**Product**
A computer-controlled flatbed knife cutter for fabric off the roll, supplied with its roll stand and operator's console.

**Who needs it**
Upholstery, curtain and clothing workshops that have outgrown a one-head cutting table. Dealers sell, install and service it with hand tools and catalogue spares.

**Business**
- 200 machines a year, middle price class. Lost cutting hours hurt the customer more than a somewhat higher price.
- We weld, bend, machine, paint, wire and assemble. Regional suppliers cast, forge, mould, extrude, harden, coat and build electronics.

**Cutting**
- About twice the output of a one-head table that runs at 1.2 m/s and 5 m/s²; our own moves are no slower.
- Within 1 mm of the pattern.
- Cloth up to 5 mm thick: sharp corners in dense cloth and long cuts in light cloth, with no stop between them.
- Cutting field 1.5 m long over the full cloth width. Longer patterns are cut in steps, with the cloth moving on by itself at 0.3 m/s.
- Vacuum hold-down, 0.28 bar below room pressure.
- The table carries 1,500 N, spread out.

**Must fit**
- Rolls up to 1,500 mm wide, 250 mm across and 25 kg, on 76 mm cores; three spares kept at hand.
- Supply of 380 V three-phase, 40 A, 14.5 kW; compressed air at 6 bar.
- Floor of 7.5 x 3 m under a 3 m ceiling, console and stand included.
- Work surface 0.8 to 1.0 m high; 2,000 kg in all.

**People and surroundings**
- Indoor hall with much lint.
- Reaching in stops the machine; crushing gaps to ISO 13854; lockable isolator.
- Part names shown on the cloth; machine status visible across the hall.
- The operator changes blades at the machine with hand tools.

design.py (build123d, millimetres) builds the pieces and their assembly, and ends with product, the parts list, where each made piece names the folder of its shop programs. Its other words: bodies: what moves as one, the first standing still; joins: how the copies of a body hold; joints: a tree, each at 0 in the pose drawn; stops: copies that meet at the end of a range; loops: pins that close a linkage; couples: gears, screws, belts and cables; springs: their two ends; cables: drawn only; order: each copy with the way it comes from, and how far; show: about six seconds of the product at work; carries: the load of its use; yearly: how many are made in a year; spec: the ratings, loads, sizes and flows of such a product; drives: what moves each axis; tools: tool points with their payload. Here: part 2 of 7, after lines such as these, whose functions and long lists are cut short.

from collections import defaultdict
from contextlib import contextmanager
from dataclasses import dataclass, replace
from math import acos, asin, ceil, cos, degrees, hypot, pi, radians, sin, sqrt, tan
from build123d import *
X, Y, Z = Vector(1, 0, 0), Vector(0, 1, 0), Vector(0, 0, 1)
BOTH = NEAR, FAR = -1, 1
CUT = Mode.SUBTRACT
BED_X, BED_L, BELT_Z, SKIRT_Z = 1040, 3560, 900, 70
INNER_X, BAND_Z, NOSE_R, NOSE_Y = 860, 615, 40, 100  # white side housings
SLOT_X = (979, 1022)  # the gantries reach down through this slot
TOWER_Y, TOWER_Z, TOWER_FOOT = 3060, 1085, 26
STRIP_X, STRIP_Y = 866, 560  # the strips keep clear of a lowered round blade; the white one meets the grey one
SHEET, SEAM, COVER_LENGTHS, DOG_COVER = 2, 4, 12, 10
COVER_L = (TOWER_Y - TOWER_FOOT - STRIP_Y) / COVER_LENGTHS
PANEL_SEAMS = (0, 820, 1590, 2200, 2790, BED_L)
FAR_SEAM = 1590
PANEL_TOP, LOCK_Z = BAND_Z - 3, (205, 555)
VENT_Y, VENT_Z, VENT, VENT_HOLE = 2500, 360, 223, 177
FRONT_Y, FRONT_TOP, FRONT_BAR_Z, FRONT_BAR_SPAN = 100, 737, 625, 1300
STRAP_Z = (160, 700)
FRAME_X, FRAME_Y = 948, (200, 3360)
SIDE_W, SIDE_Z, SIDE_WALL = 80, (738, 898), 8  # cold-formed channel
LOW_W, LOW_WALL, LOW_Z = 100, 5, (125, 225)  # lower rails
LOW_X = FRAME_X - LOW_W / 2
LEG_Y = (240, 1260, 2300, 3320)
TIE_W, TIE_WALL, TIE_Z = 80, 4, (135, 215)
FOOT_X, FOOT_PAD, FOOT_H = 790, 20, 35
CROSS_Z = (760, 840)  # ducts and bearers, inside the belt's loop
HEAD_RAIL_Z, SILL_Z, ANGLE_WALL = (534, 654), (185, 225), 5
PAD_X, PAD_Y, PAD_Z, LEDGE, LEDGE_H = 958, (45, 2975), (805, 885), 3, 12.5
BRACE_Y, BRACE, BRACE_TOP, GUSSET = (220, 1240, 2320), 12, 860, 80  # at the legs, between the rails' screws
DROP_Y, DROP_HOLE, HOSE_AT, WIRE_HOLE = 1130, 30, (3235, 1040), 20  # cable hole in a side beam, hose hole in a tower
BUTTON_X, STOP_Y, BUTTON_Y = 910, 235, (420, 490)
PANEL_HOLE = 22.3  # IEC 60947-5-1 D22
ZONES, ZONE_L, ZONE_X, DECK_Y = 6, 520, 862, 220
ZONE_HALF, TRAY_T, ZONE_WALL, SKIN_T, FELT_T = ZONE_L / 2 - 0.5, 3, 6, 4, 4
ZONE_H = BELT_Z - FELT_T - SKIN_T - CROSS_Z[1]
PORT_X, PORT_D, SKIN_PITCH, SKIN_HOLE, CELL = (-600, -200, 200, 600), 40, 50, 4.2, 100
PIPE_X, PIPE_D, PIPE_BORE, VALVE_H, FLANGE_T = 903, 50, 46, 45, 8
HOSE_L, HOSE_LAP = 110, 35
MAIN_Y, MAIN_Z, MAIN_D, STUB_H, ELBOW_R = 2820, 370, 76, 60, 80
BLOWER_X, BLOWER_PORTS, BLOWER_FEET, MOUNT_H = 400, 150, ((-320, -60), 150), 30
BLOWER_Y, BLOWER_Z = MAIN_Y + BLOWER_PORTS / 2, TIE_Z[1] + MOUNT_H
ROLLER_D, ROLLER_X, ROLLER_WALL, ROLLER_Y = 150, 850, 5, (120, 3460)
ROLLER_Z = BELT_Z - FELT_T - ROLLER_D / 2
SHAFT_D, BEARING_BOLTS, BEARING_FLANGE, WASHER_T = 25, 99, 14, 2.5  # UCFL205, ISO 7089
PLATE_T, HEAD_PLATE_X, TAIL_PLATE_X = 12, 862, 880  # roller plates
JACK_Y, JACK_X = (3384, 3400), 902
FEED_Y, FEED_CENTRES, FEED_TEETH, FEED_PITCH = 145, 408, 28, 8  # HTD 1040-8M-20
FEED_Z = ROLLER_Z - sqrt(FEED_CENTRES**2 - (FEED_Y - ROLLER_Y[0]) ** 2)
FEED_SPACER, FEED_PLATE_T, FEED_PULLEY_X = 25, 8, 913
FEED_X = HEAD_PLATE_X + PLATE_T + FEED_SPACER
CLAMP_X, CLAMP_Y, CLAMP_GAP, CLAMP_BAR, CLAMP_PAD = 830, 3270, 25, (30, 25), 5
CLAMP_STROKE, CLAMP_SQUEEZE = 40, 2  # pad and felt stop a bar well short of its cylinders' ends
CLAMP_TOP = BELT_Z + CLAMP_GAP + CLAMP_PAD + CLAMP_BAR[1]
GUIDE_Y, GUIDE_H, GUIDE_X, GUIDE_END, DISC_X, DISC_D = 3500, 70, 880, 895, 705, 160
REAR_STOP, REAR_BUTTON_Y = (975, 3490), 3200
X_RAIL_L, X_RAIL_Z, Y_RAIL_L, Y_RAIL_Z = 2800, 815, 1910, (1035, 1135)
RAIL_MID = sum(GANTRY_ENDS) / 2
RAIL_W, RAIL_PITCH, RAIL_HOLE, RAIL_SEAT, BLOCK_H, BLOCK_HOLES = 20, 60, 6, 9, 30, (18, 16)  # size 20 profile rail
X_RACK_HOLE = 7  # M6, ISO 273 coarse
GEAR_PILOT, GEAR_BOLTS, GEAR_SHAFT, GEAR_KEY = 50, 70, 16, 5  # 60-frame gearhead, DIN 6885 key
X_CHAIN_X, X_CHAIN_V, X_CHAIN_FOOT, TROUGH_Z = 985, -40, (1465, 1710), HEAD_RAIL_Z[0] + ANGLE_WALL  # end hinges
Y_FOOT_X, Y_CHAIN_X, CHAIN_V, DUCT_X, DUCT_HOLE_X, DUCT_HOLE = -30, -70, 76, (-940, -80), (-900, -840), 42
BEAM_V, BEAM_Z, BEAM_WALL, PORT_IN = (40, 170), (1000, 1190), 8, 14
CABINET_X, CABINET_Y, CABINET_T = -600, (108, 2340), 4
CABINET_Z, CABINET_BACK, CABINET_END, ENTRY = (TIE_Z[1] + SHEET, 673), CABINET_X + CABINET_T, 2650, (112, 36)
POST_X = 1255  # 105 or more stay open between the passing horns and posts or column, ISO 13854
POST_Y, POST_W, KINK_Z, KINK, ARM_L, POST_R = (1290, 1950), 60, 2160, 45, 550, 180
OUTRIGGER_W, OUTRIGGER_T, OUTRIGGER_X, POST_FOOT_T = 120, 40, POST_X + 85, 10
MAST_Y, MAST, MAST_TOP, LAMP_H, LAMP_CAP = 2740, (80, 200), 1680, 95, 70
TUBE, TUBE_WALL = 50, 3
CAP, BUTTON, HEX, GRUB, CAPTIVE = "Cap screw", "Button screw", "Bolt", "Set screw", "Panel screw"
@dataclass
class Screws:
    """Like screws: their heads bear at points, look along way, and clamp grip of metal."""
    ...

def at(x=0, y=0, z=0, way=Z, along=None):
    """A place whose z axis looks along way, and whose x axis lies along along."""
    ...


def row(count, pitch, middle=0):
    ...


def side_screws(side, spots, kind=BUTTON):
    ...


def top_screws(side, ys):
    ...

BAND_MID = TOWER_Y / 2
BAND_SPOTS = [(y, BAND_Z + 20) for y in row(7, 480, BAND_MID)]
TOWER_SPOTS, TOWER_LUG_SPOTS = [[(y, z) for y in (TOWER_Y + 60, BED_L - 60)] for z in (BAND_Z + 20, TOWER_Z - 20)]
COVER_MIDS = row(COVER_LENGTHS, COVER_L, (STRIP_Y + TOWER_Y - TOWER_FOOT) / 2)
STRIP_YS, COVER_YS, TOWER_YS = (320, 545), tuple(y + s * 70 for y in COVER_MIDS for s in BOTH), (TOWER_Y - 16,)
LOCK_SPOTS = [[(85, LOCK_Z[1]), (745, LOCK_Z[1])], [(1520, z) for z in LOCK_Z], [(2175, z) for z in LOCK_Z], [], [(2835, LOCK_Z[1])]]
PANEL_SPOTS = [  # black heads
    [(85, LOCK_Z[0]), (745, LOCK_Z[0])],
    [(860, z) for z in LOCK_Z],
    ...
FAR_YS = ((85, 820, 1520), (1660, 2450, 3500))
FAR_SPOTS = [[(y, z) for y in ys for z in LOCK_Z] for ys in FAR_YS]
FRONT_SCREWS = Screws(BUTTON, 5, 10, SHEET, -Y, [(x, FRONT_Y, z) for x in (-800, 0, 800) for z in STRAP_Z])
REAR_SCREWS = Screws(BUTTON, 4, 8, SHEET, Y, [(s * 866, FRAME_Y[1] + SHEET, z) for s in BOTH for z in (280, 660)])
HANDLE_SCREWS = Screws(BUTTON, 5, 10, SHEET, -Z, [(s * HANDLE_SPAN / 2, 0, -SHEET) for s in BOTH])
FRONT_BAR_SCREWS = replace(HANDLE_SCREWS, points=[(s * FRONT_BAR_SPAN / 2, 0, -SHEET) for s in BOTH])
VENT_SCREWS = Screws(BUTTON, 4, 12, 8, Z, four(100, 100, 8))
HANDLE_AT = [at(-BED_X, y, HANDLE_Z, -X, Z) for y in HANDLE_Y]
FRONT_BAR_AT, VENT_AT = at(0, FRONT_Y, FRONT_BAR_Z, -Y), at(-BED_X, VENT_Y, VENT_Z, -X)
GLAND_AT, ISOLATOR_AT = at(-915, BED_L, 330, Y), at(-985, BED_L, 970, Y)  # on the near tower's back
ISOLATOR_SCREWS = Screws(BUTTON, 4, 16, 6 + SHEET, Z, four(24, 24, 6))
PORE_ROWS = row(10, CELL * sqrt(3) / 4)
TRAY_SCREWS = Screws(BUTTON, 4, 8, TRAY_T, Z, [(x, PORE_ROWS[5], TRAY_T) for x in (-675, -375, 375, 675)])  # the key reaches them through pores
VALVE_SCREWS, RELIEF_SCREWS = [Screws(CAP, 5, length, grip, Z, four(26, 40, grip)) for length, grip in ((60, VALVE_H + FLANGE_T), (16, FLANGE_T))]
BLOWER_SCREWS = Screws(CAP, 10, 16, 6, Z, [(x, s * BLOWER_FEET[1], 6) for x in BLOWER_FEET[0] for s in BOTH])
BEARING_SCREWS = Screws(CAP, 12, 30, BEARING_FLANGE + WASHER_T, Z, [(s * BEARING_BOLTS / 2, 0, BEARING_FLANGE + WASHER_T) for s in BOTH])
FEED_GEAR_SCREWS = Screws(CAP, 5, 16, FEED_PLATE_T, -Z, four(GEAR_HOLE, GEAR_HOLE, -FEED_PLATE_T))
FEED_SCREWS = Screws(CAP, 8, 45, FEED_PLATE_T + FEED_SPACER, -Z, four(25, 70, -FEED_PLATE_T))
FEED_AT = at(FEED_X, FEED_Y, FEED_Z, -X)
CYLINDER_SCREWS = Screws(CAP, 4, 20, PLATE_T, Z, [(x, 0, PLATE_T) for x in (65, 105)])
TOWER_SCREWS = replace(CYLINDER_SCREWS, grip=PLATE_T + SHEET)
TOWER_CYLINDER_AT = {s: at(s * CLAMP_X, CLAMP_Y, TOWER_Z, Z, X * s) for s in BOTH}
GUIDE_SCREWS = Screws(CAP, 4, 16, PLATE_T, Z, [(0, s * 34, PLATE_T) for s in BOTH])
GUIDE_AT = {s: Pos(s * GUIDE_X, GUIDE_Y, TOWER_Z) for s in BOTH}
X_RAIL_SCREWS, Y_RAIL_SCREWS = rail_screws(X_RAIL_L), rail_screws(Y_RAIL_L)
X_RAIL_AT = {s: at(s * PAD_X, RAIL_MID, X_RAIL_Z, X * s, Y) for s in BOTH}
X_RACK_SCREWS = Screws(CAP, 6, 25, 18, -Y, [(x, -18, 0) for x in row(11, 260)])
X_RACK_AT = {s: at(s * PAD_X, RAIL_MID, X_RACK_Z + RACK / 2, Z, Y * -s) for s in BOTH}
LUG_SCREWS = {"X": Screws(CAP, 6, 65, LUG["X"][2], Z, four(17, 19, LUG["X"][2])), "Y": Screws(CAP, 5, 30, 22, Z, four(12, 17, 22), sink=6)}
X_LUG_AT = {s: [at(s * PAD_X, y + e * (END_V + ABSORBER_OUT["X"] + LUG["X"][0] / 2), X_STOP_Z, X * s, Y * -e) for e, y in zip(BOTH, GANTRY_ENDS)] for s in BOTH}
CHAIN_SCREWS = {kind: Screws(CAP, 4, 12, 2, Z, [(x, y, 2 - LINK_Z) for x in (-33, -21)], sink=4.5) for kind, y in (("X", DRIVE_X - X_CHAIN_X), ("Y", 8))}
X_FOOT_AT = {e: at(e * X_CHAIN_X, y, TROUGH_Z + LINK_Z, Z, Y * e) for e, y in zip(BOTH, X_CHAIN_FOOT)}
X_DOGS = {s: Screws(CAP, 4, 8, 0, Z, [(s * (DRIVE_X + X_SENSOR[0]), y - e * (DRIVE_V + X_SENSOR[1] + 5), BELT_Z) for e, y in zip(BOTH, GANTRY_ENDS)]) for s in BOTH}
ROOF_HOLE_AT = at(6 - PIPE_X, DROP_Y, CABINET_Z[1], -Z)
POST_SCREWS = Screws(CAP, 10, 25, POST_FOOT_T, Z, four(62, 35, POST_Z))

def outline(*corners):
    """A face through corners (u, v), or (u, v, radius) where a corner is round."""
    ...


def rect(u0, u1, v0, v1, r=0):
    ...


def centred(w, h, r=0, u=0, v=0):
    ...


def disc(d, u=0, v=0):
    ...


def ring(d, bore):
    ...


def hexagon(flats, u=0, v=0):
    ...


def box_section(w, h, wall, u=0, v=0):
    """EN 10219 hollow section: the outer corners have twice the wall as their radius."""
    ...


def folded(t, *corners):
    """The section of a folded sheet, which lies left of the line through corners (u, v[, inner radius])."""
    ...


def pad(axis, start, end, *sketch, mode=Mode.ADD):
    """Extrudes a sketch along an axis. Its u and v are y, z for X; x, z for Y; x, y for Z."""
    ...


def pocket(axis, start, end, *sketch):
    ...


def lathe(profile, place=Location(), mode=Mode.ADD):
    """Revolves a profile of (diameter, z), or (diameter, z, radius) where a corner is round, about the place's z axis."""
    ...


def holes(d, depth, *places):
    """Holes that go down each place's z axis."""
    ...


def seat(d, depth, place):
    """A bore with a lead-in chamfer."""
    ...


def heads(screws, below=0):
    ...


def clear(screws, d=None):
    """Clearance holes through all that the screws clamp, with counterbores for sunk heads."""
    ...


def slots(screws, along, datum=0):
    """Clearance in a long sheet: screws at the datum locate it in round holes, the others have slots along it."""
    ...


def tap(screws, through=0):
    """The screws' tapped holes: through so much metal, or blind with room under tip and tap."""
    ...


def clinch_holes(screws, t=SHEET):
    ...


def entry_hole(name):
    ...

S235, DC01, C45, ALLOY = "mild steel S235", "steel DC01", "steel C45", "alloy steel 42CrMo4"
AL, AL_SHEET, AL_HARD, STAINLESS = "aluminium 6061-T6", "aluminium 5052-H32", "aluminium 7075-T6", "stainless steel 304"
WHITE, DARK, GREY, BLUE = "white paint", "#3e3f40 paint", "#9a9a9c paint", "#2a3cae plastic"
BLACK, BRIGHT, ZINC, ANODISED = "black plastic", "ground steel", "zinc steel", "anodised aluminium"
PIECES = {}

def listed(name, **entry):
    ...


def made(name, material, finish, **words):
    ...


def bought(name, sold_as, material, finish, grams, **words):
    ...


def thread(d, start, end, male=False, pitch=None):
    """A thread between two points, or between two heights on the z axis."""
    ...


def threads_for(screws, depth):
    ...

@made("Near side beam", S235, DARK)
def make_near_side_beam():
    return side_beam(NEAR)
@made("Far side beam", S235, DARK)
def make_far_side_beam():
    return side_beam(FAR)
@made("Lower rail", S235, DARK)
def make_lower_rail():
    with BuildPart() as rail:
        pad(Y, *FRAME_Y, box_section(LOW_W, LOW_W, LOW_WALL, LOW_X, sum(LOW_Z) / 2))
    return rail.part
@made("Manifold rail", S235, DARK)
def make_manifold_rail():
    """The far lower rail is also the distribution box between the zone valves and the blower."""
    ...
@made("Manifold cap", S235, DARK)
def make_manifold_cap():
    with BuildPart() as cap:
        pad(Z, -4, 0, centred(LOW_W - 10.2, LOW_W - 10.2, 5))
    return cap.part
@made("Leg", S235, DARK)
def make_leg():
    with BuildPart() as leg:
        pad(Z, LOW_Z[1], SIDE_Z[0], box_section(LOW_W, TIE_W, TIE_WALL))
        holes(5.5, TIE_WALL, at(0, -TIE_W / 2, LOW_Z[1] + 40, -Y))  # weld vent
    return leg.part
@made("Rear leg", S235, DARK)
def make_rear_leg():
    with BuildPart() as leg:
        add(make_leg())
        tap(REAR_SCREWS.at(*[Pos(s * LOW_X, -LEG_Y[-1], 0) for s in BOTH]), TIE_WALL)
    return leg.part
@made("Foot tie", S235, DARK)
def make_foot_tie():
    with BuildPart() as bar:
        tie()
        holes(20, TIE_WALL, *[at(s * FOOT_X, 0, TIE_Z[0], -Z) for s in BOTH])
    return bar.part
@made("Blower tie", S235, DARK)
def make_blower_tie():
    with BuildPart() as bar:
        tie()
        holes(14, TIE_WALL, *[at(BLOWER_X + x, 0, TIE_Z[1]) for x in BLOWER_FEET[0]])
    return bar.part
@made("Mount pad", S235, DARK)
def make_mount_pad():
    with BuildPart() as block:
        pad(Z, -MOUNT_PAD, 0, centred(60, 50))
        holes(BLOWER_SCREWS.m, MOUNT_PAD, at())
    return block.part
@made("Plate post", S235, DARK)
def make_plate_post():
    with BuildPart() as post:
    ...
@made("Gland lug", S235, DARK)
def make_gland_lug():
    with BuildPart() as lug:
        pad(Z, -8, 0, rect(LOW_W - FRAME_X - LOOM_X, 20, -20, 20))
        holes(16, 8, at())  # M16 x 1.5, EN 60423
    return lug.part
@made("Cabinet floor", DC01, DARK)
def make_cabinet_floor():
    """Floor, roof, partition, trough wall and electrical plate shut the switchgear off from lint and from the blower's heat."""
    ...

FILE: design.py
@made("Cabinet roof", DC01, DARK)
def make_cabinet_roof():
    z, half = CABINET_Z[1], LOW_W / 2 + 1
    with BuildPart() as roof:
        pad(Z, z, z + SHEET, rect(-FRAME_X, CABINET_BACK + 16, CABINET_Y[0], CABINET_END, 2))
        pocket(Z, z, z + SHEET, rect(-BED_X, LOW_W - FRAME_X, 0, LEG_Y[0] + TIE_W / 2 + 1, 4))
        pocket(Z, z, z + SHEET, *[rect(-BED_X, TIE_W - FRAME_X, y - half, y + half, 4) for y in LEG_Y[1:-1]])
        holes(WIRE_HOLE, SHEET, ROOF_HOLE_AT)
    return roof.part


@made("Cabinet partition", DC01, DARK)
def make_cabinet_partition():
    with BuildPart() as partition:
        pad(Z, *CABINET_Z, folded(SHEET, (CABINET_BACK, CABINET_Y[1] + 1), (CABINET_BACK, CABINET_END), (2 * SHEET - BED_X, CABINET_END)))
        pocket(Y, CABINET_END - SHEET, CABINET_END, rect(-BED_X, LOW_W - FRAME_X, 0, LOW_Z[1] + 1, 2), rect(-BED_X, 1 - FRAME_X, HEAD_RAIL_Z[0] - 1, BELT_Z, 2))
        for name in ("bed", "rear gantry", "towers"):
            entry_hole(name)
    return partition.part


@made("Trough wall", DC01, DARK)
def make_trough_wall():
    with BuildPart() as wall:
        pad(X, -FRAME_X - SHEET, -FRAME_X, rect(FRAME_Y[0], CABINET_END, TROUGH_Z + 1, CABINET_Z[1] + SHEET, 2))
        entry_hole("front gantry")
    return wall.part


@made("Tower post", S235, DARK)
def make_tower_post():
    """Leads a clamp cylinder's push past the tower's sheet into the side beam."""
    with BuildPart() as post:
        pad(Z, SIDE_Z[1], TOWER_Z - SHEET, centred(60, 20, 0, FRAME_X - 33, CLAMP_Y))
        tap(TOWER_SCREWS.at(TOWER_CYLINDER_AT[FAR]))
    return post.part


@made("Foot pad", S235, DARK)
def make_foot_pad():
    with BuildPart() as block:
        pad(Z, -FOOT_PAD, 0, centred(70, 50))
        holes(16, FOOT_PAD, at())
    return block.part


def cross_beam(width, wall):
    pad(X, SIDE_WALL - FRAME_X, FRAME_X - SIDE_WALL, box_section(width, CROSS_Z[1] - CROSS_Z[0], wall, 0, sum(CROSS_Z) / 2))


@made("Bearer", S235, DARK)
def make_bearer():
    with BuildPart() as bearer:
        cross_beam(40, SHEET)
        holes(5.5, SHEET, at(0, 0, CROSS_Z[0], -Z))  # weld vent
    return bearer.part


@made("Zone duct", S235, DARK)
def make_zone_duct():
    """A cross beam that leads its zone's air sideways out of the belt's loop."""
    with BuildPart() as duct:
        cross_beam(LOW_W, TIE_WALL)
        holes(PORT_D, TIE_WALL, *[at(x, 0, CROSS_Z[1]) for x in PORT_X])
        holes(PIPE_BORE, TIE_WALL, at(PIPE_X, 0, CROSS_Z[0], -Z))
        tap(TRAY_SCREWS.at(Pos(0, 0, CROSS_Z[1])), TIE_WALL)
    return duct.part


STUB_TOP = VALVE_H + FLANGE_T + STUB_H
HOSE_Z = STUB_TOP - HOSE_LAP


@made("Zone pipe", S235, DARK)
def make_zone_pipe():
    with BuildPart() as pipe:
        pad(Z, HOSE_Z + HOSE_L - HOSE_LAP, CROSS_Z[0] - LOW_Z[1], ring(PIPE_D, PIPE_BORE))
    return pipe.part


@made("Flange stub", S235, DARK)
def make_flange_stub():
    with BuildPart() as stub:
        pad(Z, STUB_TOP - STUB_H, STUB_TOP, ring(PIPE_D, PIPE_BORE))
    return stub.part


@made("Pipe flange", S235, DARK)
def make_pipe_flange():
    with BuildPart() as flange:
        pad(Z, VALVE_H, VALVE_H + FLANGE_T, centred(76, 104, 10))
        holes(PIPE_BORE, FLANGE_T, at(z=VALVE_H + FLANGE_T))
        clear(VALVE_SCREWS)
    return flange.part


@made("Main stub", S235, DARK)
def make_main_stub():
    with BuildPart() as stub:
        pad(Z, 0, STUB_H, ring(MAIN_D, MAIN_D - 2 * TUBE_WALL))
    return stub.part


@made("Rail pad", S235, DARK)
def make_rail_pad():
    """The seat of rail and rack is ground on the straightened weldment, both sides in one setting."""
    with BuildPart() as bar:
        pad(X, FRAME_X, PAD_X, rect(*PAD_Y, *PAD_Z))
        tap(X_RAIL_SCREWS.at(X_RAIL_AT[FAR]), PAD_X - FRAME_X)
        tap(LUG_SCREWS["X"].at(*X_LUG_AT[FAR]), PAD_X - FRAME_X)
        clear(X_RACK_SCREWS.at(X_RACK_AT[FAR]), X_RACK_HOLE)
        holes(14, PAD_X - FRAME_X, *[at(PAD_X, y, X_RAIL_Z + 22, X) for y in row(15, 3 * RAIL_PITCH, RAIL_MID)])  # plug welds
        holes(22, PAD_X - FRAME_X, *[at(PAD_X, RAIL_MID + s * (RAIL_MID - ROLLER_Y[0]), ROLLER_Z + BEARING_BOLTS / 2, X) for s in BOTH])  # way to a bearing screw
    return bar.part


@made("Rail ledge", S235, DARK)
def make_rail_ledge():
    """The rail's datum edge, ground in the same setting as its pad."""
    with BuildPart() as bar:
        pad(X, FRAME_X, PAD_X + LEDGE, rect(*PAD_Y, PAD_Z[0] - LEDGE_H, PAD_Z[0]))
    return bar.part


def roller_plate(x, root, tip, axis, z0):
    """A plate from the frame's end (root) to tip, with a slot by which the roller's journal comes in."""
    end, half = axis + (18 if tip < root else -18), 18
    pad(X, x, x + PLATE_T, outline((root, z0), (tip, z0, 8), (tip, ROLLER_Z - half, 4), (end, ROLLER_Z - half, half), (end, ROLLER_Z + half, half), (tip, ROLLER_Z + half, 4), (tip, SIDE_Z[1] - 5, 8), (root, SIDE_Z[1] - 5)))


@made("Head plate", S235, DARK)
def make_head_plate():
    with BuildPart() as plate:
        roller_plate(HEAD_PLATE_X, FRAME_Y[0], 50, ROLLER_Y[0], TIE_Z[0])
        pocket(X, HEAD_PLATE_X, FEED_X, centred(72, 100, 6, FEED_Y, FEED_Z))
        tap(BEARING_SCREWS.at(at(HEAD_PLATE_X + PLATE_T, ROLLER_Y[0], ROLLER_Z, X, Z)), PLATE_T)
        tap(FEED_SCREWS.at(FEED_AT), PLATE_T)
        tap(cheek_screws(FAR), PLATE_T)
    return plate.part


@made("Tail plate", S235, DARK)
def make_tail_plate():
    with BuildPart() as plate:
        roller_plate(TAIL_PLATE_X, FRAME_Y[1], ROLLER_Y[1] + 60, ROLLER_Y[1] - 15, 690)
        pocket(X, TAIL_PLATE_X, TAIL_PLATE_X + PLATE_T, *[centred(54, 14, 7, ROLLER_Y[1] + 5, ROLLER_Z + s * BEARING_BOLTS / 2) for s in BOTH])
    return plate.part


@made("Jack lug", S235, DARK)
def make_jack_lug():
    with BuildPart() as lug:
        pad(Y, *JACK_Y, centred(2 * (JACK_X - TAIL_PLATE_X - PLATE_T), 40))
        pocket(Y, *JACK_Y, disc(10))
    return lug.part


@made("Front strap", S235, DARK)
def make_front_strap():
    with BuildPart() as strap:
        pad(Y, FRONT_Y + SHEET, FRONT_Y + SHEET + 5, centred(2 * HEAD_PLATE_X, 40))
        tap(FRONT_SCREWS.at(Pos(0, 0, -STRAP_Z[0])), 5)
    return strap.part


def panel_rail(side, corner, tip):
    """An angle along the bed: its level leg is welded to the frame, its upright one takes the covers' screws."""
    root, face, t = side * FRAME_X, side * (BED_X - SHEET), ANGLE_WALL
    spots = BAND_SPOTS + TOWER_SPOTS + sum(LOCK_SPOTS + PANEL_SPOTS if side == NEAR else FAR_SPOTS, [])
    with BuildPart() as rail:
        pad(Y, 10, BED_L - 10, outline((root, corner), (face, corner), (face, tip), (face - side * t, tip), (face - side * t, corner + t), (root, corner + t)))
        tap(side_screws(side, spots), ANGLE_WALL)
        tap(CHAIN_SCREWS["X"].at(X_FOOT_AT[side]), ANGLE_WALL)  # a head rail is also an energy chain's trough
    return rail.part


@made("Near head rail", S235, DARK)
def make_near_head_rail():
    return panel_rail(NEAR, *HEAD_RAIL_Z)


@made("Far head rail", S235, DARK)
def make_far_head_rail():
    return panel_rail(FAR, *HEAD_RAIL_Z)


@made("Near sill", S235, DARK)
def make_near_sill():
    return panel_rail(NEAR, *SILL_Z)


@made("Far sill", S235, DARK)
def make_far_sill():
    return panel_rail(FAR, *SILL_Z)


@made("Cover brace", S235, DARK)
def make_cover_brace():
    """Stands in a head rail, and keeps a side cover that is leant on off the pinions."""
    face, inner = BED_X - SHEET, BED_X - SHEET - ANGLE_WALL
    with BuildPart() as brace:
        pad(Y, -PLATE_T / 2, PLATE_T / 2, outline((inner - BRACE, TROUGH_Z), (inner, TROUGH_Z), (inner, HEAD_RAIL_Z[1]), (face, HEAD_RAIL_Z[1]), (face, BRACE_TOP), (inner - BRACE, BRACE_TOP, 8)))
    return brace.part


@made("Brace gusset", S235, DARK)
def make_brace_gusset():
    z, tip = HEAD_RAIL_Z[0], FRAME_X + GUSSET
    with BuildPart() as gusset:
        pad(Y, -4, 4, outline((FRAME_X, z), (FRAME_X, z - GUSSET), (FRAME_X + 10, z - GUSSET), (tip, z - 10), (tip, z)))
    return gusset.part


@made("Outrigger", S235, DARK)
def make_outrigger():
    with BuildPart() as arm:
        pad(X, FRAME_X, OUTRIGGER_X, rect(-OUTRIGGER_W / 2, OUTRIGGER_W / 2, SILL_Z[0] - OUTRIGGER_T, SILL_Z[0]))
        tap(POST_SCREWS.at(Pos(POST_X, 0, 0)))
    return arm.part


@bought("Levelling foot", "heavy machine mount with M16 x 100 spindle and 80 steel base, 800 kg", "zinc steel", "black steel", 250, threads=[thread(16, FOOT_H, FOOT_H + 100, male=True)])
def make_levelling_foot():
    with BuildPart() as foot:
        lathe([(0, 0), (80, 0), (80, 5), (32, 18), (16, 18), (16, FOOT_H + 100), (0, FOOT_H + 100)])
        pad(Z, FOOT_H - 9, FOOT_H, hexagon(24))
    return foot.part


# ---------------------------------------------------------------- suction deck and blower


@made("Zone tray", AL_SHEET, "aluminium")
def make_zone_tray():
    """Bedded on its duct with a bead of sealant round each port."""
    with BuildPart() as tray:
        pad(X, -ZONE_X, ZONE_X, folded(TRAY_T, (-ZONE_HALF, ZONE_H), (-ZONE_HALF, 0, 4), (ZONE_HALF, 0, 4), (ZONE_HALF, ZONE_H)))
        holes(PORT_D, TRAY_T, *[at(x, 0, TRAY_T) for x in PORT_X])
        clear(TRAY_SCREWS)
    return tray.part


@made("Zone wall", AL_SHEET, "aluminium")
def make_zone_wall():
    half = ZONE_HALF - TRAY_T
    with BuildPart() as wall:
        pad(X, -ZONE_WALL / 2, ZONE_WALL / 2, outline((-half, ZONE_H), (-half, TRAY_T, 4), (half, TRAY_T, 4), (half, ZONE_H)))
    return wall.part


@bought("Honeycomb core", "vented aluminium honeycomb core 1710 x 500 x 49", "aluminium", "aluminium", 3400)
def make_honeycomb_core():
    rows = row(5, CELL * sqrt(3) / 2)
    with BuildPart() as core:
        pad(Z, TRAY_T, ZONE_H, centred(2 * (ZONE_X - ZONE_WALL) - 2, ZONE_L - 20))
        pocket(Z, TRAY_T, ZONE_H, *[hexagon(CELL - 4, x, y) for k, y in enumerate(rows) for x in row(17 - k % 2, CELL)])
        pocket(Y, -ZONE_HALF, ZONE_HALF, *[centred(30, 24, 0, x, TRAY_T) for x in row(34, CELL / 2)[1::2]])  # cross vents
        pocket(X, -ZONE_X, ZONE_X, *[centred(30, 24, 0, y, TRAY_T) for y in rows])
    return core.part


@made("Deck skin", AL_SHEET, ANODISED)
def make_deck_skin():
    pores = [disc(SKIN_HOLE, x, y).outer_wire() for x in row(34, SKIN_PITCH) for y in PORE_ROWS]
    with BuildPart() as skin:
        pad(Z, ZONE_H, ZONE_H + SKIN_T, Face(centred(2 * ZONE_X, 2 * ZONE_HALF).outer_wire(), pores))
    return skin.part


@bought("Zone valve", "wafer butterfly valve DN50 with face seals and 24 V 12 W solenoid actuator", "aluminium", "#30507a paint", 1400)
def make_zone_valve():
    with BuildPart() as valve:
        pad(Z, 0, VALVE_H, centred(68, 100, 10))
        holes(PIPE_BORE, VALVE_H, at(z=VALVE_H))
        pad(Y, -1.5, 1.5, disc(VALVE_H - 2, 0, VALVE_H / 2))
        pad(X, -60, 30, disc(10, 0, VALVE_H / 2))
        pad(X, -150, -58, centred(64, 64, 8, 0, 34))
        clear(VALVE_SCREWS)
    return valve.part


@bought("Relief valve", "flanged vacuum relief valve DN50 with face seal, opens at -280 mbar", "aluminium", "aluminium", 700)
def make_relief_valve():
    """Lets cooling air into the blower while all zones are shut or covered."""
    with BuildPart() as valve:
        pad(Z, 0, FLANGE_T, centred(68, 100, 10))
        lathe([(0, FLANGE_T), (60, FLANGE_T), (60, 80), (66, 80), (66, 120), (0, 120)])
        holes(PIPE_BORE, 40, at(way=-Z))
        clear(RELIEF_SCREWS)
    return valve.part


@bought("Suction elbow", "suction hose elbow 90 degrees with steel wire helix, bore 76, to -0.9 bar", "rubber EPDM", "black rubber", 520)
def make_suction_elbow():
    with BuildPart() as elbow:
        with BuildLine(Plane.XZ) as path:
            FilletPolyline((0, STUB_H - 40), (0, MAIN_Z - LOW_Z[1]), (-ELBOW_R - 48, MAIN_Z - LOW_Z[1]), radius=ELBOW_R)
        sweep(ring(MAIN_D + 10, MAIN_D).moved(Pos(0, 0, STUB_H - 40)), path.wire())
    return elbow.part


@bought("Zone hose", "suction hose with steel wire helix, bore 50, 110 long, to -0.9 bar", "rubber EPDM", "black rubber", 140)
def make_zone_hose():
    """Lets the loose flange come down on its valve, wherever welding has left the pipe."""
    with BuildPart() as hose:
        pad(Z, HOSE_Z, HOSE_Z + HOSE_L, ring(PIPE_D + 10, PIPE_D - 0.4))  # the clips draw it onto pipe and stub
    return hose.part


def hose_clip(bore):
    with BuildPart() as clip:
        pad(Z, -6, 6, ring(bore + 11.6, bore + 10))
        pad(X, -14, 14, disc(10, bore / 2 + 10.4, 0))
    return clip.part


@bought("Hose clip", "worm drive hose clip 70-90", STAINLESS, "stainless steel", 35)
def make_hose_clip():
    return hose_clip(MAIN_D)


@bought("Zone clip", "worm drive hose clip 50-70", STAINLESS, "stainless steel", 28)
def make_zone_clip():
    return hose_clip(PIPE_D)


PORT_Z = MAIN_Z - BLOWER_Z
G_THREAD = dict(d=75.2, pitch=2.309)  # G 2 1/2


@bought("Blower", "side channel blower 380 V 7.5 kW, 530 m3/h, -320 mbar, ports G 2 1/2", "aluminium", "#8d9296 paint", 82000,
        threads=[thread(start=(0, s * BLOWER_PORTS / 2, PORT_Z), end=(-30, s * BLOWER_PORTS / 2, PORT_Z), **G_THREAD) for s in BOTH])
def make_blower():
    axis = 245
    with BuildPart() as blower:
        pad(Z, 0, BLOWER_SCREWS.grip, rect(-360, -20, -175, 175, 12))
        pad(X, -380, -10, rect(-125, 125, BLOWER_SCREWS.grip, PORT_Z))
        pad(X, -400, 0, *[disc(120, s * BLOWER_PORTS / 2, PORT_Z) for s in BOTH])
        lathe([(0, -550), (300, -550), (420, -535), (460, -495), (460, -445), (420, -400), (240, -385), (240, -90), (252, -90), (252, -35), (220, -15), (0, -15)], at(0, 0, axis + 10, X))
        pad(Z, axis + 110, axis + 190, centred(130, 130, 10, -250, 0))  # terminal box
        pocket(X, -480, 0, *[disc(64, s * BLOWER_PORTS / 2, PORT_Z) for s in BOTH])
        lathe([(250, -500), (380, -500), (380, -440), (250, -440)], at(0, 0, axis + 10, X), CUT)  # the side channel
        pocket(X, -30, 0, *[disc(G_THREAD["d"], s * BLOWER_PORTS / 2, PORT_Z) for s in BOTH])
        clear(BLOWER_SCREWS)
    return blower.part


def canister(d, length, spigot):
    end = length + spigot
    with BuildPart() as can:
        lathe([(64, -25), (G_THREAD["d"], -25), (G_THREAD["d"], 30), (d, 45), (d, length - 15), (MAIN_D, length), (MAIN_D, end), (64, end)])
    return can.part


@bought("Suction filter", "in-line vacuum filter G 2 1/2", "steel", "black paint", 4500, threads=[thread(start=-25, end=0, male=True, **G_THREAD)])
def make_suction_filter():
    return canister(170, 330, LOW_X - ELBOW_R - 6 - BLOWER_X - 330)


@bought("Silencer", "blower exhaust silencer G 2 1/2 with tail pipe", "steel", ZINC, 3800, threads=[thread(start=-25, end=0, male=True, **G_THREAD)])
def make_silencer():
    return canister(110, 420, BED_X + 5 - BLOWER_X - 420)


def rubber_buffer(d, h, m, stud):
    lathe([(0, -stud), (m, -stud), (m, 0), (d, 0), (d, h), (0, h)])


@bought("Blower mount", "rubber buffer mount 50 x 30 M10, stud 28 mm and tapped hole", "rubber NR", "black rubber", 130, threads=[thread(10, 0, -28, male=True), thread(10, MOUNT_H, MOUNT_H - 11)])
def make_blower_mount():
    with BuildPart() as mount:
        rubber_buffer(50, MOUNT_H, 10, 28)
        holes(10, 11, at(z=MOUNT_H))
    return mount.part


# ---------------------------------------------------------------- conveyor


@made("Roller tube", AL, "aluminium")
def make_roller_tube():
    with BuildPart() as tube:
        pad(X, -ROLLER_X, ROLLER_X, ring(ROLLER_D, ROLLER_D - 2 * ROLLER_WALL))
    return tube.part


PLUG_D, PLUG_RIM = ROLLER_D - 2 * ROLLER_WALL - 0.3, ROLLER_D + 2 * FELT_T
ROLLER_PLUG = [(31, -30), (PLUG_D - 2, -30), (PLUG_D, -29), (PLUG_D, 0), (PLUG_RIM, 0), (PLUG_RIM, 7), (PLUG_RIM - 2, 8), (31, 8), (30, 7.5), (30, -29.5)]
JOURNAL_FILLET = 4  # the shoulder turns under the felt's pull
JOURNAL = [(0, -30), (28, -30), (30.06, -28), (30.06, 8), (34, 8), (34, 12), (SHAFT_D - 0.01, 12, JOURNAL_FILLET), (SHAFT_D - 0.01, 87), (SHAFT_D - 2, 88), (0, 88)]  # pressed 0.06
JOURNAL_KEY, KEY_FLOOR, KEY_MID = (8, 7, 20), SHAFT_D / 2 - 4, FEED_PULLEY_X - ROLLER_X + 12  # DIN 6885 A


@made("Roller plug", AL, "aluminium")
def make_roller_plug():
    with BuildPart() as plug:
        lathe(ROLLER_PLUG)
        holes(5.5, 38, at(50, 0, 8))  # weld vent
    return plug.part


@made("Journal", ALLOY, "blackened steel")
def make_journal():
    with BuildPart() as journal:
        lathe(JOURNAL)
    return journal.part


@made("Drive journal", C45, "blackened steel")
def make_drive_journal():
    w, _, length = JOURNAL_KEY
    with BuildPart() as journal:
        lathe(JOURNAL)
        pocket(X, KEY_FLOOR, SHAFT_D, centred(w, length, w / 2, 0, KEY_MID))
    return journal.part


@bought("Journal key", "parallel key DIN 6885 A 8 x 7 x 20", C45, BRIGHT, 8)
def make_journal_key():
    w, h, length = JOURNAL_KEY
    with BuildPart() as key:
        pad(X, KEY_FLOOR, KEY_FLOOR + h, centred(w, length, w / 2, 0, KEY_MID))
    return key.part


UCFL, COLLAR_Z = "two-bolt cast housing FL205 with sealed insert ball bearing UC205", 31


@bought("Bearing housing", UCFL, "cast iron", GREY, 510)
def make_bearing_housing():
    with BuildPart() as housing:
        pad(Z, 0, BEARING_FLANGE, outline((91, 0, 15.5), (0, 36.7, 34), (-91, 0, 15.5), (0, -36.7, 34)))
        lathe([(0, BEARING_FLANGE), (64, BEARING_FLANGE), (62, 27), (0, 27)])
        holes(33.8, 27, at(z=27))
        holes(16, BEARING_SCREWS.grip, *heads(BEARING_SCREWS))
    return housing.part


@bought("Bearing insert", UCFL, "bearing steel 100Cr6", BRIGHT, 110, threads=[thread(6, (0, SHAFT_D / 2, COLLAR_Z), (0, 16.8, COLLAR_Z))])
def make_bearing_insert():
    with BuildPart() as insert:
        pad(Z, 1.7, 35.8, ring(33.7, SHAFT_D))
        holes(6, 8, at(0, 18, COLLAR_Z, Y))
    return insert.part


@bought("Felt belt", "air-permeable polyester felt conveyor belt 1696 x 4, spliced endless", "felt", "#55575a felt", 19000)
def make_felt_belt():
    (y0, y1), r = ROLLER_Y, ROLLER_D / 2
    with BuildPart() as belt:
        pad(X, 2 - ROLLER_X, ROLLER_X - 2, centred(y1 - y0 + PLUG_RIM, PLUG_RIM, r + FELT_T, (y0 + y1) / 2, ROLLER_Z))
        pocket(X, -ROLLER_X, ROLLER_X, centred(y1 - y0 + ROLLER_D, ROLLER_D, r, (y0 + y1) / 2, ROLLER_Z))
    return belt.part


def toothed_wheel(teeth, pitch, z0, z1, flange):
    """The rim of an HTD pulley between two flanges; one groove looks along x."""
    r, points = teeth * pitch / (2 * pi), []
    for k in range(teeth):
        for along, depth in ((-0.38, 0.11), (-0.2, 0.54), (0.2, 0.54), (0.38, 0.11)):
            turn = (k + along) * pitch / r
            points.append(((r - depth * pitch) * cos(turn), (r - depth * pitch) * sin(turn)))
    pad(Z, z0, z1, outline(*points))
    pad(Z, z0 - flange, z0, disc(round(2 * r + pitch)))
    pad(Z, z1, z1 + flange, disc(round(2 * r + pitch)))


def toothed_belt(teeth, pitch, centres, width):
    """An HTD belt round a pulley at the origin and one on +x; a tooth lies on -x of the first."""
    r1, r2 = [n * pitch / (2 * pi) for n in teeth]
    slant = asin((r2 - r1) / centres)
    wrap, run = r1 * (pi / 2 - slant), centres * cos(slant)
    half = wrap + run + r2 * (pi / 2 + slant)
    count = round(2 * half / pitch)

    def point(s, out):
        if s < 0 or s > half:
            u, v = point(-s if s < 0 else 2 * half - s, out)
            return u, -v
        if s < wrap:
            return -(r1 + out) * cos(s / r1), (r1 + out) * sin(s / r1)
        if s < wrap + run:
            return (s - wrap) * cos(slant) - (r1 + out) * sin(slant), (s - wrap) * sin(slant) + (r1 + out) * cos(slant)
        return centres + (r2 + out) * cos((half - s) / r2), (r2 + out) * sin((half - s) / r2)

    form = ((-0.33, 0.1), (-0.14, 0.48), (0.14, 0.48), (0.33, 0.1))
    inside = outline(*[point((k + along) * 2 * half / count, -depth * pitch) for k in range(count) for along, depth in form])
    a, b, c, d, e, f = [point(s, 0.27 * pitch) for s in (-wrap, 0, wrap, wrap + run, half, -wrap - run)]
    with BuildPart() as belt:
        with BuildSketch():
            with BuildLine():
                ThreePointArc(a, b, c)
                Line(c, d)
                ThreePointArc(d, e, f)
                Line(f, a)
            make_face()
        extrude(amount=width / 2, both=True)
        pocket(Z, -width, width, inside)
    return belt.part


FEED_PULLEY_MID = 12.5


def feed_pulley(bore, key, key_top):
    """Without a hub, so that the belt passes between it and the rail pad."""
    with BuildPart() as pulley:
        toothed_wheel(FEED_TEETH, FEED_PITCH, 1.5, 23.5, 1.5)
        pocket(Z, 0, 2 * FEED_PULLEY_MID, disc(bore))
        pocket(Z, 0, 2 * FEED_PULLEY_MID, rect(0, key_top + 0.3, -key / 2, key / 2))
        holes(6, 36, at(36, 0, FEED_PULLEY_MID, X))  # set screw over the key, in a tooth gap
    return pulley.part


@bought("Roller pulley", "timing pulley HTD 8M, 28 teeth, 20 mm belt, no hub, bore 25, keyway", "aluminium", "aluminium", 210, threads=[thread(6, (15.8, 0, FEED_PULLEY_MID), (31, 0, FEED_PULLEY_MID))])
def make_roller_pulley():
    return feed_pulley(SHAFT_D, JOURNAL_KEY[0], SHAFT_D / 2 + 3)


@bought("Feed pulley", "timing pulley HTD 8M, 28 teeth, 20 mm belt, no hub, bore 16, keyway", "aluminium", "aluminium", 230, threads=[thread(6, (10.3, 0, FEED_PULLEY_MID), (31, 0, FEED_PULLEY_MID))])
def make_feed_pulley():
    return feed_pulley(GEAR_SHAFT, GEAR_KEY, GEAR_SHAFT / 2 + 2)


@bought("Feed belt", "high-performance timing belt HTD 8M, 20 wide, endless, 1040 long, 130 teeth, working pull 1400 N", "rubber", "black rubber", 115)
def make_feed_belt():
    return toothed_belt((FEED_TEETH, FEED_TEETH), FEED_PITCH, FEED_CENTRES, 20)


@made("Feed motor plate", AL, ANODISED)
def make_feed_motor_plate():
    with BuildPart() as plate:
        pad(Z, -FEED_PLATE_T, 0, centred(76, 180, 8))
        seat(GEAR_PILOT, FEED_PLATE_T, at())
        clear(FEED_GEAR_SCREWS)
        pocket(Z, -FEED_PLATE_T, 0, *[centred(9, 19, 4.5, x, y) for x, y, _ in FEED_SCREWS.points])  # belt tension
    return plate.part


@bought("Feed spacer", "spacer sleeve 8.4 x 16 x 25", "steel", ZINC, 28)
def make_feed_spacer():
    with BuildPart() as sleeve:
        pad(Z, -FEED_SPACER, 0, ring(16, 8.4))
    return sleeve.part


# ---------------------------------------------------------------- clamp bars and edge guide

NOSE_THREAD = dict(d=22, pitch=1.5)  # ISO 6432, bore 20
CYLINDER_L = CLAMP_STROKE + 52
CYLINDER_PORTS = (8, CYLINDER_L + 8)
CLAMP_REACH, PRESSER_REACH = TOWER_Z + PLATE_T - CLAMP_TOP, BEAM_Z[0] - CLAMP_TOP
CLAMP_CYLINDER = "ISO 6432 pneumatic cylinder, bore 20, stroke 40, rod lengthened by 100, 188 N at 6 bar"
FEED_CYLINDER = "ISO 6432 pneumatic cylinder, bore 20, stroke 40, push-in ports, 188 N at 6 bar"


@made("Cylinder plate", AL, ANODISED)
def make_cylinder_plate():
    with BuildPart() as plate:
        pad(Z, 0, PLATE_T, rect(-22, 120, -20, 20))
        holes(NOSE_THREAD["d"], PLATE_T, at(z=PLATE_T))
        clear(CYLINDER_SCREWS)
    return plate.part


@bought("Clamp cylinder", CLAMP_CYLINDER, "stainless steel", "stainless steel", 180, threads=[thread(start=0, end=-20, male=True, **NOSE_THREAD)])
@bought("Feed cylinder", FEED_CYLINDER, "stainless steel", "stainless steel", 180, threads=[thread(start=0, end=-20, male=True, **NOSE_THREAD)])
def make_air_cylinder():
    top = CYLINDER_L
    with BuildPart() as barrel:
        lathe([(8.1, -20), (22, -20), (22, 0), (27, 0), (27, 16), (22, 16), (22, top), (27, top), (27, top + 16), (20, top + 16), (20, top + 36), (0, top + 36), (0, top - 1), (8.1, top - 1)])
        holes(6, 4, *[at(0, -13.5, z, -Y) for z in CYLINDER_PORTS])
    return barrel.part


def cylinder_rod(reach):
    with BuildPart() as rod:
        pad(Z, -reach - 14, CYLINDER_L - 1, disc(8))
    return rod.part

@bought("Clamp rod", CLAMP_CYLINDER, "stainless steel", "chrome", 100, threads=[thread(8, -CLAMP_REACH - 14, 4 - CLAMP_REACH, male=True)])
def make_clamp_rod():
    return cylinder_rod(CLAMP_REACH)


@bought("Feed rod", FEED_CYLINDER, "stainless steel", "chrome", 60, threads=[thread(8, -PRESSER_REACH - 14, 4 - PRESSER_REACH, male=True)])
def make_feed_rod():
    return cylinder_rod(PRESSER_REACH)


@made("Clamp bar", AL, ANODISED)
def make_clamp_bar():
    with BuildPart() as bar:
        pad(Z, -CLAMP_BAR[1], 0, centred(2 * CLAMP_X + 30, CLAMP_BAR[0]))
        holes(8, CLAMP_BAR[1], *[at(s * CLAMP_X) for s in BOTH])
    return bar.part


@made("Clamp pad", "rubber NR", "black rubber")
def make_clamp_pad():
    with BuildPart() as strip:
        pad(Z, -CLAMP_BAR[1] - CLAMP_PAD, -CLAMP_BAR[1], centred(2 * CLAMP_X + 30, CLAMP_BAR[0]))
    return strip.part


@made("Guide stand", AL, ANODISED)
def make_guide_stand():
    with BuildPart() as stand:
        pad(X, -10, 10, outline((-44, 0), (44, 0), (44, PLATE_T), (22, PLATE_T, 7), (22, GUIDE_H + 24, 12), (-22, GUIDE_H + 24, 12), (-22, PLATE_T, 7), (-44, PLATE_T)))
        seat(SHAFT_D + 0.2, 20, at(10, 0, GUIDE_H, X))
        holes(6, 14, at(z=GUIDE_H + 24))
        clear(GUIDE_SCREWS)
    return stand.part


@made("Guide bar", STAINLESS, "stainless steel")
def make_guide_bar():
    with BuildPart() as bar:
        pad(X, -GUIDE_END, GUIDE_END, ring(SHAFT_D, SHAFT_D - 2 * TUBE_WALL))
    return bar.part


GUIDE_DISC = [(26.2, 0), (DISC_D - 4, 0), (DISC_D, 2), (DISC_D, 8), (56, 8), (56, 27), (54, 28), (26.2, 28), (25.2, 27.5), (25.2, 0.5)]
DISC_SCREW_Z = 18


@made("Guide disc", AL, "black anodised aluminium")
def make_guide_disc():
    with BuildPart() as guide:
        lathe(GUIDE_DISC)
        holes(6, 18, at(0, 28, DISC_SCREW_Z, Y))
    return guide.part


# ---------------------------------------------------------------- covers of the bed


def side_cover(side):
    """The white band, with the lip that forms the outer edge of the gantry slot."""
    lip, relief = (NOSE_Y + 2, TOWER_Y - TOWER_FOOT - 2), BELT_Z - 3 * SHEET
    with BuildPart() as cover:
        pad(X, BED_X - SHEET, BED_X, outline((0, BAND_Z), (TOWER_Y - 1, BAND_Z), (TOWER_Y - 1, BELT_Z), (0, BELT_Z, NOSE_R)))
        pocket(X, BED_X - SHEET, BED_X, rect(lip[0] - 3, lip[1] + 3, relief, BELT_Z))
        pad(Y, *lip, folded(SHEET, (BED_X, relief - 10), (BED_X, BELT_Z), (SLOT_X[1], BELT_Z)))
        slots(side_screws(FAR, BAND_SPOTS), Y, BAND_MID)
        if side == NEAR:
            mirror(about=Plane.YZ, mode=Mode.REPLACE)
    return cover.part


@made("Near side cover", DC01, WHITE)
def make_near_side_cover():
    return side_cover(NEAR)


@made("Far side cover", DC01, WHITE)
def make_far_side_cover():
    return side_cover(FAR)


HOUSING_MID, HOUSING_HALF = (BED_X + INNER_X) / 2, (BED_X - INNER_X) / 2 - SHEET


@made("Corner cover", DC01, WHITE)
def make_corner_cover():
    with BuildPart() as cover:
        pad(X, -HOUSING_HALF, HOUSING_HALF, folded(SHEET, (NOSE_Y, BELT_Z), (0, BELT_Z, NOSE_R - SHEET), (0, SKIRT_Z)))
    return cover.part


def cheek_screws(side):
    return Screws(BUTTON, 6, 10, SHEET, X * -side, [(side * INNER_X, 70, z) for z in (200, 650)])


@made("Corner cheek", DC01, WHITE)
def make_corner_cheek():
    with BuildPart() as cheek:
        pad(X, INNER_X, INNER_X + SHEET, outline((0, SKIRT_Z), (FRONT_Y, SKIRT_Z), (FRONT_Y, BELT_Z), (0, BELT_Z, NOSE_R)))
        clear(cheek_screws(FAR))
    return cheek.part


@made("Button strip", DC01, WHITE)
def make_button_strip():
    with BuildPart() as strip:
        pad(Z, SIDE_Z[1], BELT_Z, rect(STRIP_X, SLOT_X[0], NOSE_Y + 1, STRIP_Y, 2))
        holes(PANEL_HOLE, SHEET, *[at(BUTTON_X, y, BELT_Z) for y in (STOP_Y, *BUTTON_Y)])
        clear(top_screws(FAR, STRIP_YS))
        clinch_holes(X_DOGS[FAR])
    return strip.part


def rail_cover(k):
    """One length of the grey strip, with a seam at each end."""
    pad(Z, SIDE_Z[1], BELT_Z, rect(STRIP_X, SLOT_X[0], *[COVER_MIDS[k] + s * (COVER_L - SEAM) / 2 for s in BOTH], 2))
    clear(top_screws(FAR, COVER_YS))


@made("Plain rail cover", DC01, "#7c7d7f paint")
def make_plain_rail_cover():
    with BuildPart() as strip:
        rail_cover(0)
    return strip.part


@made("Rail cover", DC01, "#7c7d7f paint")
def make_rail_cover():
    with BuildPart() as strip:
        rail_cover(DOG_COVER)
        clinch_holes(X_DOGS[FAR])
    return strip.part


def tower_cover(side):
    section = folded(SHEET, (BED_L, SKIRT_Z), (BED_L, TOWER_Z), (TOWER_Y, TOWER_Z), (TOWER_Y, BELT_Z), (TOWER_Y - TOWER_FOOT, BELT_Z))
    with BuildPart() as cover:
        pad(X, side * HOUSING_MID - HOUSING_HALF, side * HOUSING_MID + HOUSING_HALF, section)
        clear(top_screws(side, TOWER_YS))
        clear(TOWER_SCREWS.at(TOWER_CYLINDER_AT[side]))
        clinch_holes(GUIDE_SCREWS.at(GUIDE_AT[side]))
        holes(PANEL_HOLE, SHEET, at(side * REAR_STOP[0], REAR_STOP[1], TOWER_Z), at(side * REAR_STOP[0], REAR_BUTTON_Y, TOWER_Z))
        if side == NEAR:
            holes(32.5, SHEET, GLAND_AT)  # M32 x 1.5, EN 60423
            holes(13, SHEET, ISOLATOR_AT)
            clear(ISOLATOR_SCREWS.at(ISOLATOR_AT))
    return cover.part


@made("Near tower cover", DC01, WHITE)
def make_near_tower_cover():
    return tower_cover(NEAR)


@made("Far tower cover", DC01, WHITE)
def make_far_tower_cover():
    return tower_cover(FAR)


@made("Tower side", DC01, WHITE)
def make_tower_side():
    """Comes off by four screws, to tension and track the belt."""
    with BuildPart() as sheet:
        pad(X, BED_X - SHEET, BED_X, outline((TOWER_Y, BAND_Z), (BED_L, BAND_Z), (BED_L, TOWER_Z, 4), (TOWER_Y, TOWER_Z, 4)))
        clear(side_screws(FAR, TOWER_SPOTS + TOWER_LUG_SPOTS))
    return sheet.part


@made("Tower lug", S235, WHITE)
def make_tower_lug():
    """Welded under the tower's top"""
    with BuildPart() as lug:
        pad(Z, -5, 0, rect(-12, TOWER_Z - SHEET - TOWER_LUG_SPOTS[0][1], -20, 20))
        holes(5, 5, at())
    return lug.part


@made("Tower cheek", DC01, WHITE)
def make_tower_cheek():
    with BuildPart() as sheet:
        pad(X, INNER_X, INNER_X + SHEET, outline((TOWER_Y, BELT_Z + 4), (BED_L - 35, BELT_Z + 4, 10), (BED_L - 35, SKIRT_Z), (BED_L, SKIRT_Z), (BED_L, TOWER_Z, 4), (TOWER_Y, TOWER_Z, 4)))
        pocket(X, INNER_X, INNER_X + SHEET, disc(WIRE_HOLE, *HOSE_AT))
    return sheet.part


def lower_panel(side, y0, y1):
    corners = [(side * (BED_X - 20), SKIRT_Z), (side * BED_X, SKIRT_Z), (side * BED_X, PANEL_TOP)]
    pad(Y, max(y0 + SEAM / 2, 3), min(y1 - SEAM / 2, BED_L - 3), folded(SHEET, *corners[::side]))


def service_panel(k):
    y0, y1 = PANEL_SEAMS[k : k + 2]
    with BuildPart() as panel:
        lower_panel(NEAR, y0, y1)
        clear(side_screws(NEAR, LOCK_SPOTS[k] + PANEL_SPOTS[k]))
        clear(HANDLE_SCREWS.at(*HANDLE_AT))
        if y0 < VENT_Y < y1:
            pocket(X, -BED_X, SHEET - BED_X, centred(VENT_HOLE, VENT_HOLE, 2, VENT_Y, VENT_Z))
            clinch_holes(VENT_SCREWS.at(VENT_AT))
    return panel.part


@made("Front side panel", DC01, DARK)
def make_front_side_panel():
    return service_panel(0)


@made("Control panel door", DC01, DARK)
def make_control_panel_door():
    return service_panel(1)


@made("Drive panel door", DC01, DARK)
def make_drive_panel_door():
    return service_panel(2)


@made("Fan panel door", DC01, DARK)
def make_fan_panel_door():
    return service_panel(3)


@made("Rear side panel", DC01, DARK)
def make_rear_side_panel():
    return service_panel(4)


def far_panel(k):
    """The far side, notched for the outriggers and pierced for the blower's exhaust"""
    with BuildPart() as panel:
        lower_panel(FAR, *(0, FAR_SEAM, BED_L)[k : k + 2])
        pocket(X, FRAME_X, BED_X, *[rect(y - OUTRIGGER_W / 2 - 6, y + OUTRIGGER_W / 2 + 6, 0, SILL_Z[0] + 5, 4) for y in (*POST_Y, MAST_Y)])
        holes(MAIN_D + 10, SHEET, at(BED_X, MAIN_Y + BLOWER_PORTS, MAIN_Z, X))
        slots(side_screws(FAR, FAR_SPOTS[k]), Y, FAR_YS[k][1])
    return panel.part


@made("Far front panel", DC01, DARK)
def make_far_front_panel():
    return far_panel(0)


@made("Far rear panel", DC01, DARK)
def make_far_rear_panel():
    return far_panel(1)


@made("Front panel", DC01, DARK)
def make_front_panel():
    with BuildPart() as panel:
        pad(X, 1 - INNER_X, INNER_X - 1, folded(SHEET, (FRONT_Y + 20, FRONT_TOP), (FRONT_Y, FRONT_TOP), (FRONT_Y, SKIRT_Z), (FRONT_Y + 20, SKIRT_Z)))
        slots(FRONT_SCREWS, X)
        slots(FRONT_BAR_SCREWS.at(FRONT_BAR_AT), X)
    return panel.part


@made("Rear panel", DC01, DARK)
def make_rear_panel():
    """With the outlet for the cooling air of the blower's motor"""
    y = FRAME_Y[1]
    with BuildPart() as panel:
        pad(X, 3 - TAIL_PLATE_X, TAIL_PLATE_X - 3, folded(SHEET, (y - 18, SKIRT_Z), (y + SHEET, SKIRT_Z), (y + SHEET, FRONT_TOP)))
        pocket(Y, y, y + SHEET, *[centred(10, 240, 5, x, 450) for x in row(20, 25, 350)])
        slots(REAR_SCREWS, X, REAR_SCREWS.points[0][0])
    return panel.part


def bar_handle(screws, d, height):
    span = screws.points[1][0]
    with BuildPart() as handle:
        pad(X, -span - d, span + d, disc(d, 0, height))
        pad(Z, 0, height, *[disc(d - 2, s * span, 0) for s in BOTH])
        tap(screws, 11)
    return handle.part


@bought("Door handle", "bar handle 12 x 110, M5", "aluminium", "aluminium", 50, threads=threads_for(HANDLE_SCREWS, 11))
def make_door_handle():
    return bar_handle(HANDLE_SCREWS, 12, 24)


@bought("Front bar", "tubular bar handle 18 x 1300, M5", "stainless steel", "stainless steel", 800, threads=threads_for(FRONT_BAR_SCREWS, 11))
def make_front_bar():
    return bar_handle(FRONT_BAR_SCREWS, 18, 50)


@bought("Filter fan", "cabinet filter fan 223 x 223, 24 V 12 W, with finger guard", "ABS", BLACK, 900)
def make_filter_fan():
    with BuildPart() as fan:
        pad(Z, 0, 8, centred(VENT, VENT, 6))
        pad(Z, -65, 0, centred(VENT_HOLE - 2, VENT_HOLE - 2, 6))
        pocket(Z, -65, 2, disc(160))
        pocket(Z, 0, 8, *[centred(164, 7, 0, 0, y) for y in row(12, 14)])
        pad(Z, -65, -60, centred(166, 10))
        pad(Z, -60, -25, disc(60))
        clear(VENT_SCREWS)
    return fan.part


@bought("Mains gland", "cable gland M32 x 1.5", "PA6", BLACK, 40, threads=[thread(32, 0, -11, male=True, pitch=1.5)])
def make_mains_gland():
    with BuildPart() as gland:
        lathe([(21, -11), (32, -11), (32, 0), (42, 0), (42, 26), (30, 36), (21, 36)])
    return gland.part


MAIN_SWITCH, ISOLATOR = "panel-mounted main switch, 3 poles, 63 A, with red and yellow padlock handle", (70, 80, 60)


@bought("Isolator", MAIN_SWITCH, "PA6", "grey plastic", 300, threads=threads_for(ISOLATOR_SCREWS, 10))
def make_isolator():
    with BuildPart() as switch:
        pad(Z, -SHEET - ISOLATOR[2], -SHEET, centred(*ISOLATOR[:2], 3))
        pad(Z, -SHEET, 14, centred(6, 6))
        tap(ISOLATOR_SCREWS, 10)
    return switch.part


@bought("Isolator handle", MAIN_SWITCH, "PA6", "#c8281c plastic", 70)
def make_isolator_handle():
    with BuildPart() as handle:
        pad(Z, 0, ISOLATOR_SCREWS.grip - SHEET, centred(66, 66, 5))
        pad(Z, 0, 18, disc(54))
        pad(Z, 18, 38, centred(12, 52, 4))
        pocket(Z, 0, 15, centred(6.1, 6.1))
        pocket(X, -6, 6, disc(8.5, 14, 28))  # for the padlock
        clear(ISOLATOR_SCREWS)
    return handle.part


@listed("Lead gland", bought="GLAND M16")
def make_lead_gland():
    with BuildPart() as gland:
        lathe([(0, -8), (16, -8), (16, 0), (15.2, 0), (15.2, 5.5), (21.2, 5.5), (21.2, 19), (20, 21), (15.2, 25), (0, 25)])
        pad(Z, 0, 3.5, hexagon(19).rotate(Axis.Z, 30))
        pocket(Z, -8, 25, disc(10.4))
    return gland.part


GROMMETS = {  # hole, bore, panel, flange
    "Sheet grommet": (WIRE_HOLE, 15, SHEET, 25), "Tube grommet": (WIRE_HOLE, 15, TUBE_WALL, 25), "Desk grommet": (40, 32, SHEET, 48),
    "Drop grommet": (DROP_HOLE, 24, SIDE_WALL, 37), "Beam grommet": (DUCT_HOLE, 38, 2 * SHEET, 46)}
PIECES.update({name: {"bought": f"push-in rubber grommet for a {hole} mm hole, {hole} x {bore}, {t} mm panel", "material": "rubber", "finish": "black rubber", "grams": round(hole * (t + 4) / 50), "flexible": True} for name, (hole, bore, t, _) in GROMMETS.items()})


def make_grommet(name):
    hole, bore, t, flange = GROMMETS[name]
    with BuildPart() as grommet:
        lathe([(bore, 2), (flange - 1, 2), (flange, 0), (hole, 0), (hole, -t), (hole + 2, -t), (hole - 1, -t - 2), (bore, -t - 2)])
    return grommet.part


@bought("Cable entry", "push-in rubber membrane grommet for a 112 x 36 cut-out, 2 mm panel", "rubber", "black rubber", 25, flexible=True)
def make_cable_entry():
    w, h = ENTRY
    with BuildPart() as entry:
        for z0, z1, lip in ((0, 3, 4), (-SHEET, 0, 0), (-SHEET - 2, -SHEET, 1)):
            pad(Z, z0, z1, centred(w + 2 * lip, h + 2 * lip, 4 + lip))
        pocket(Z, -SHEET - 2, 3, centred(w - 8, h - 8, 2))
    return entry.part
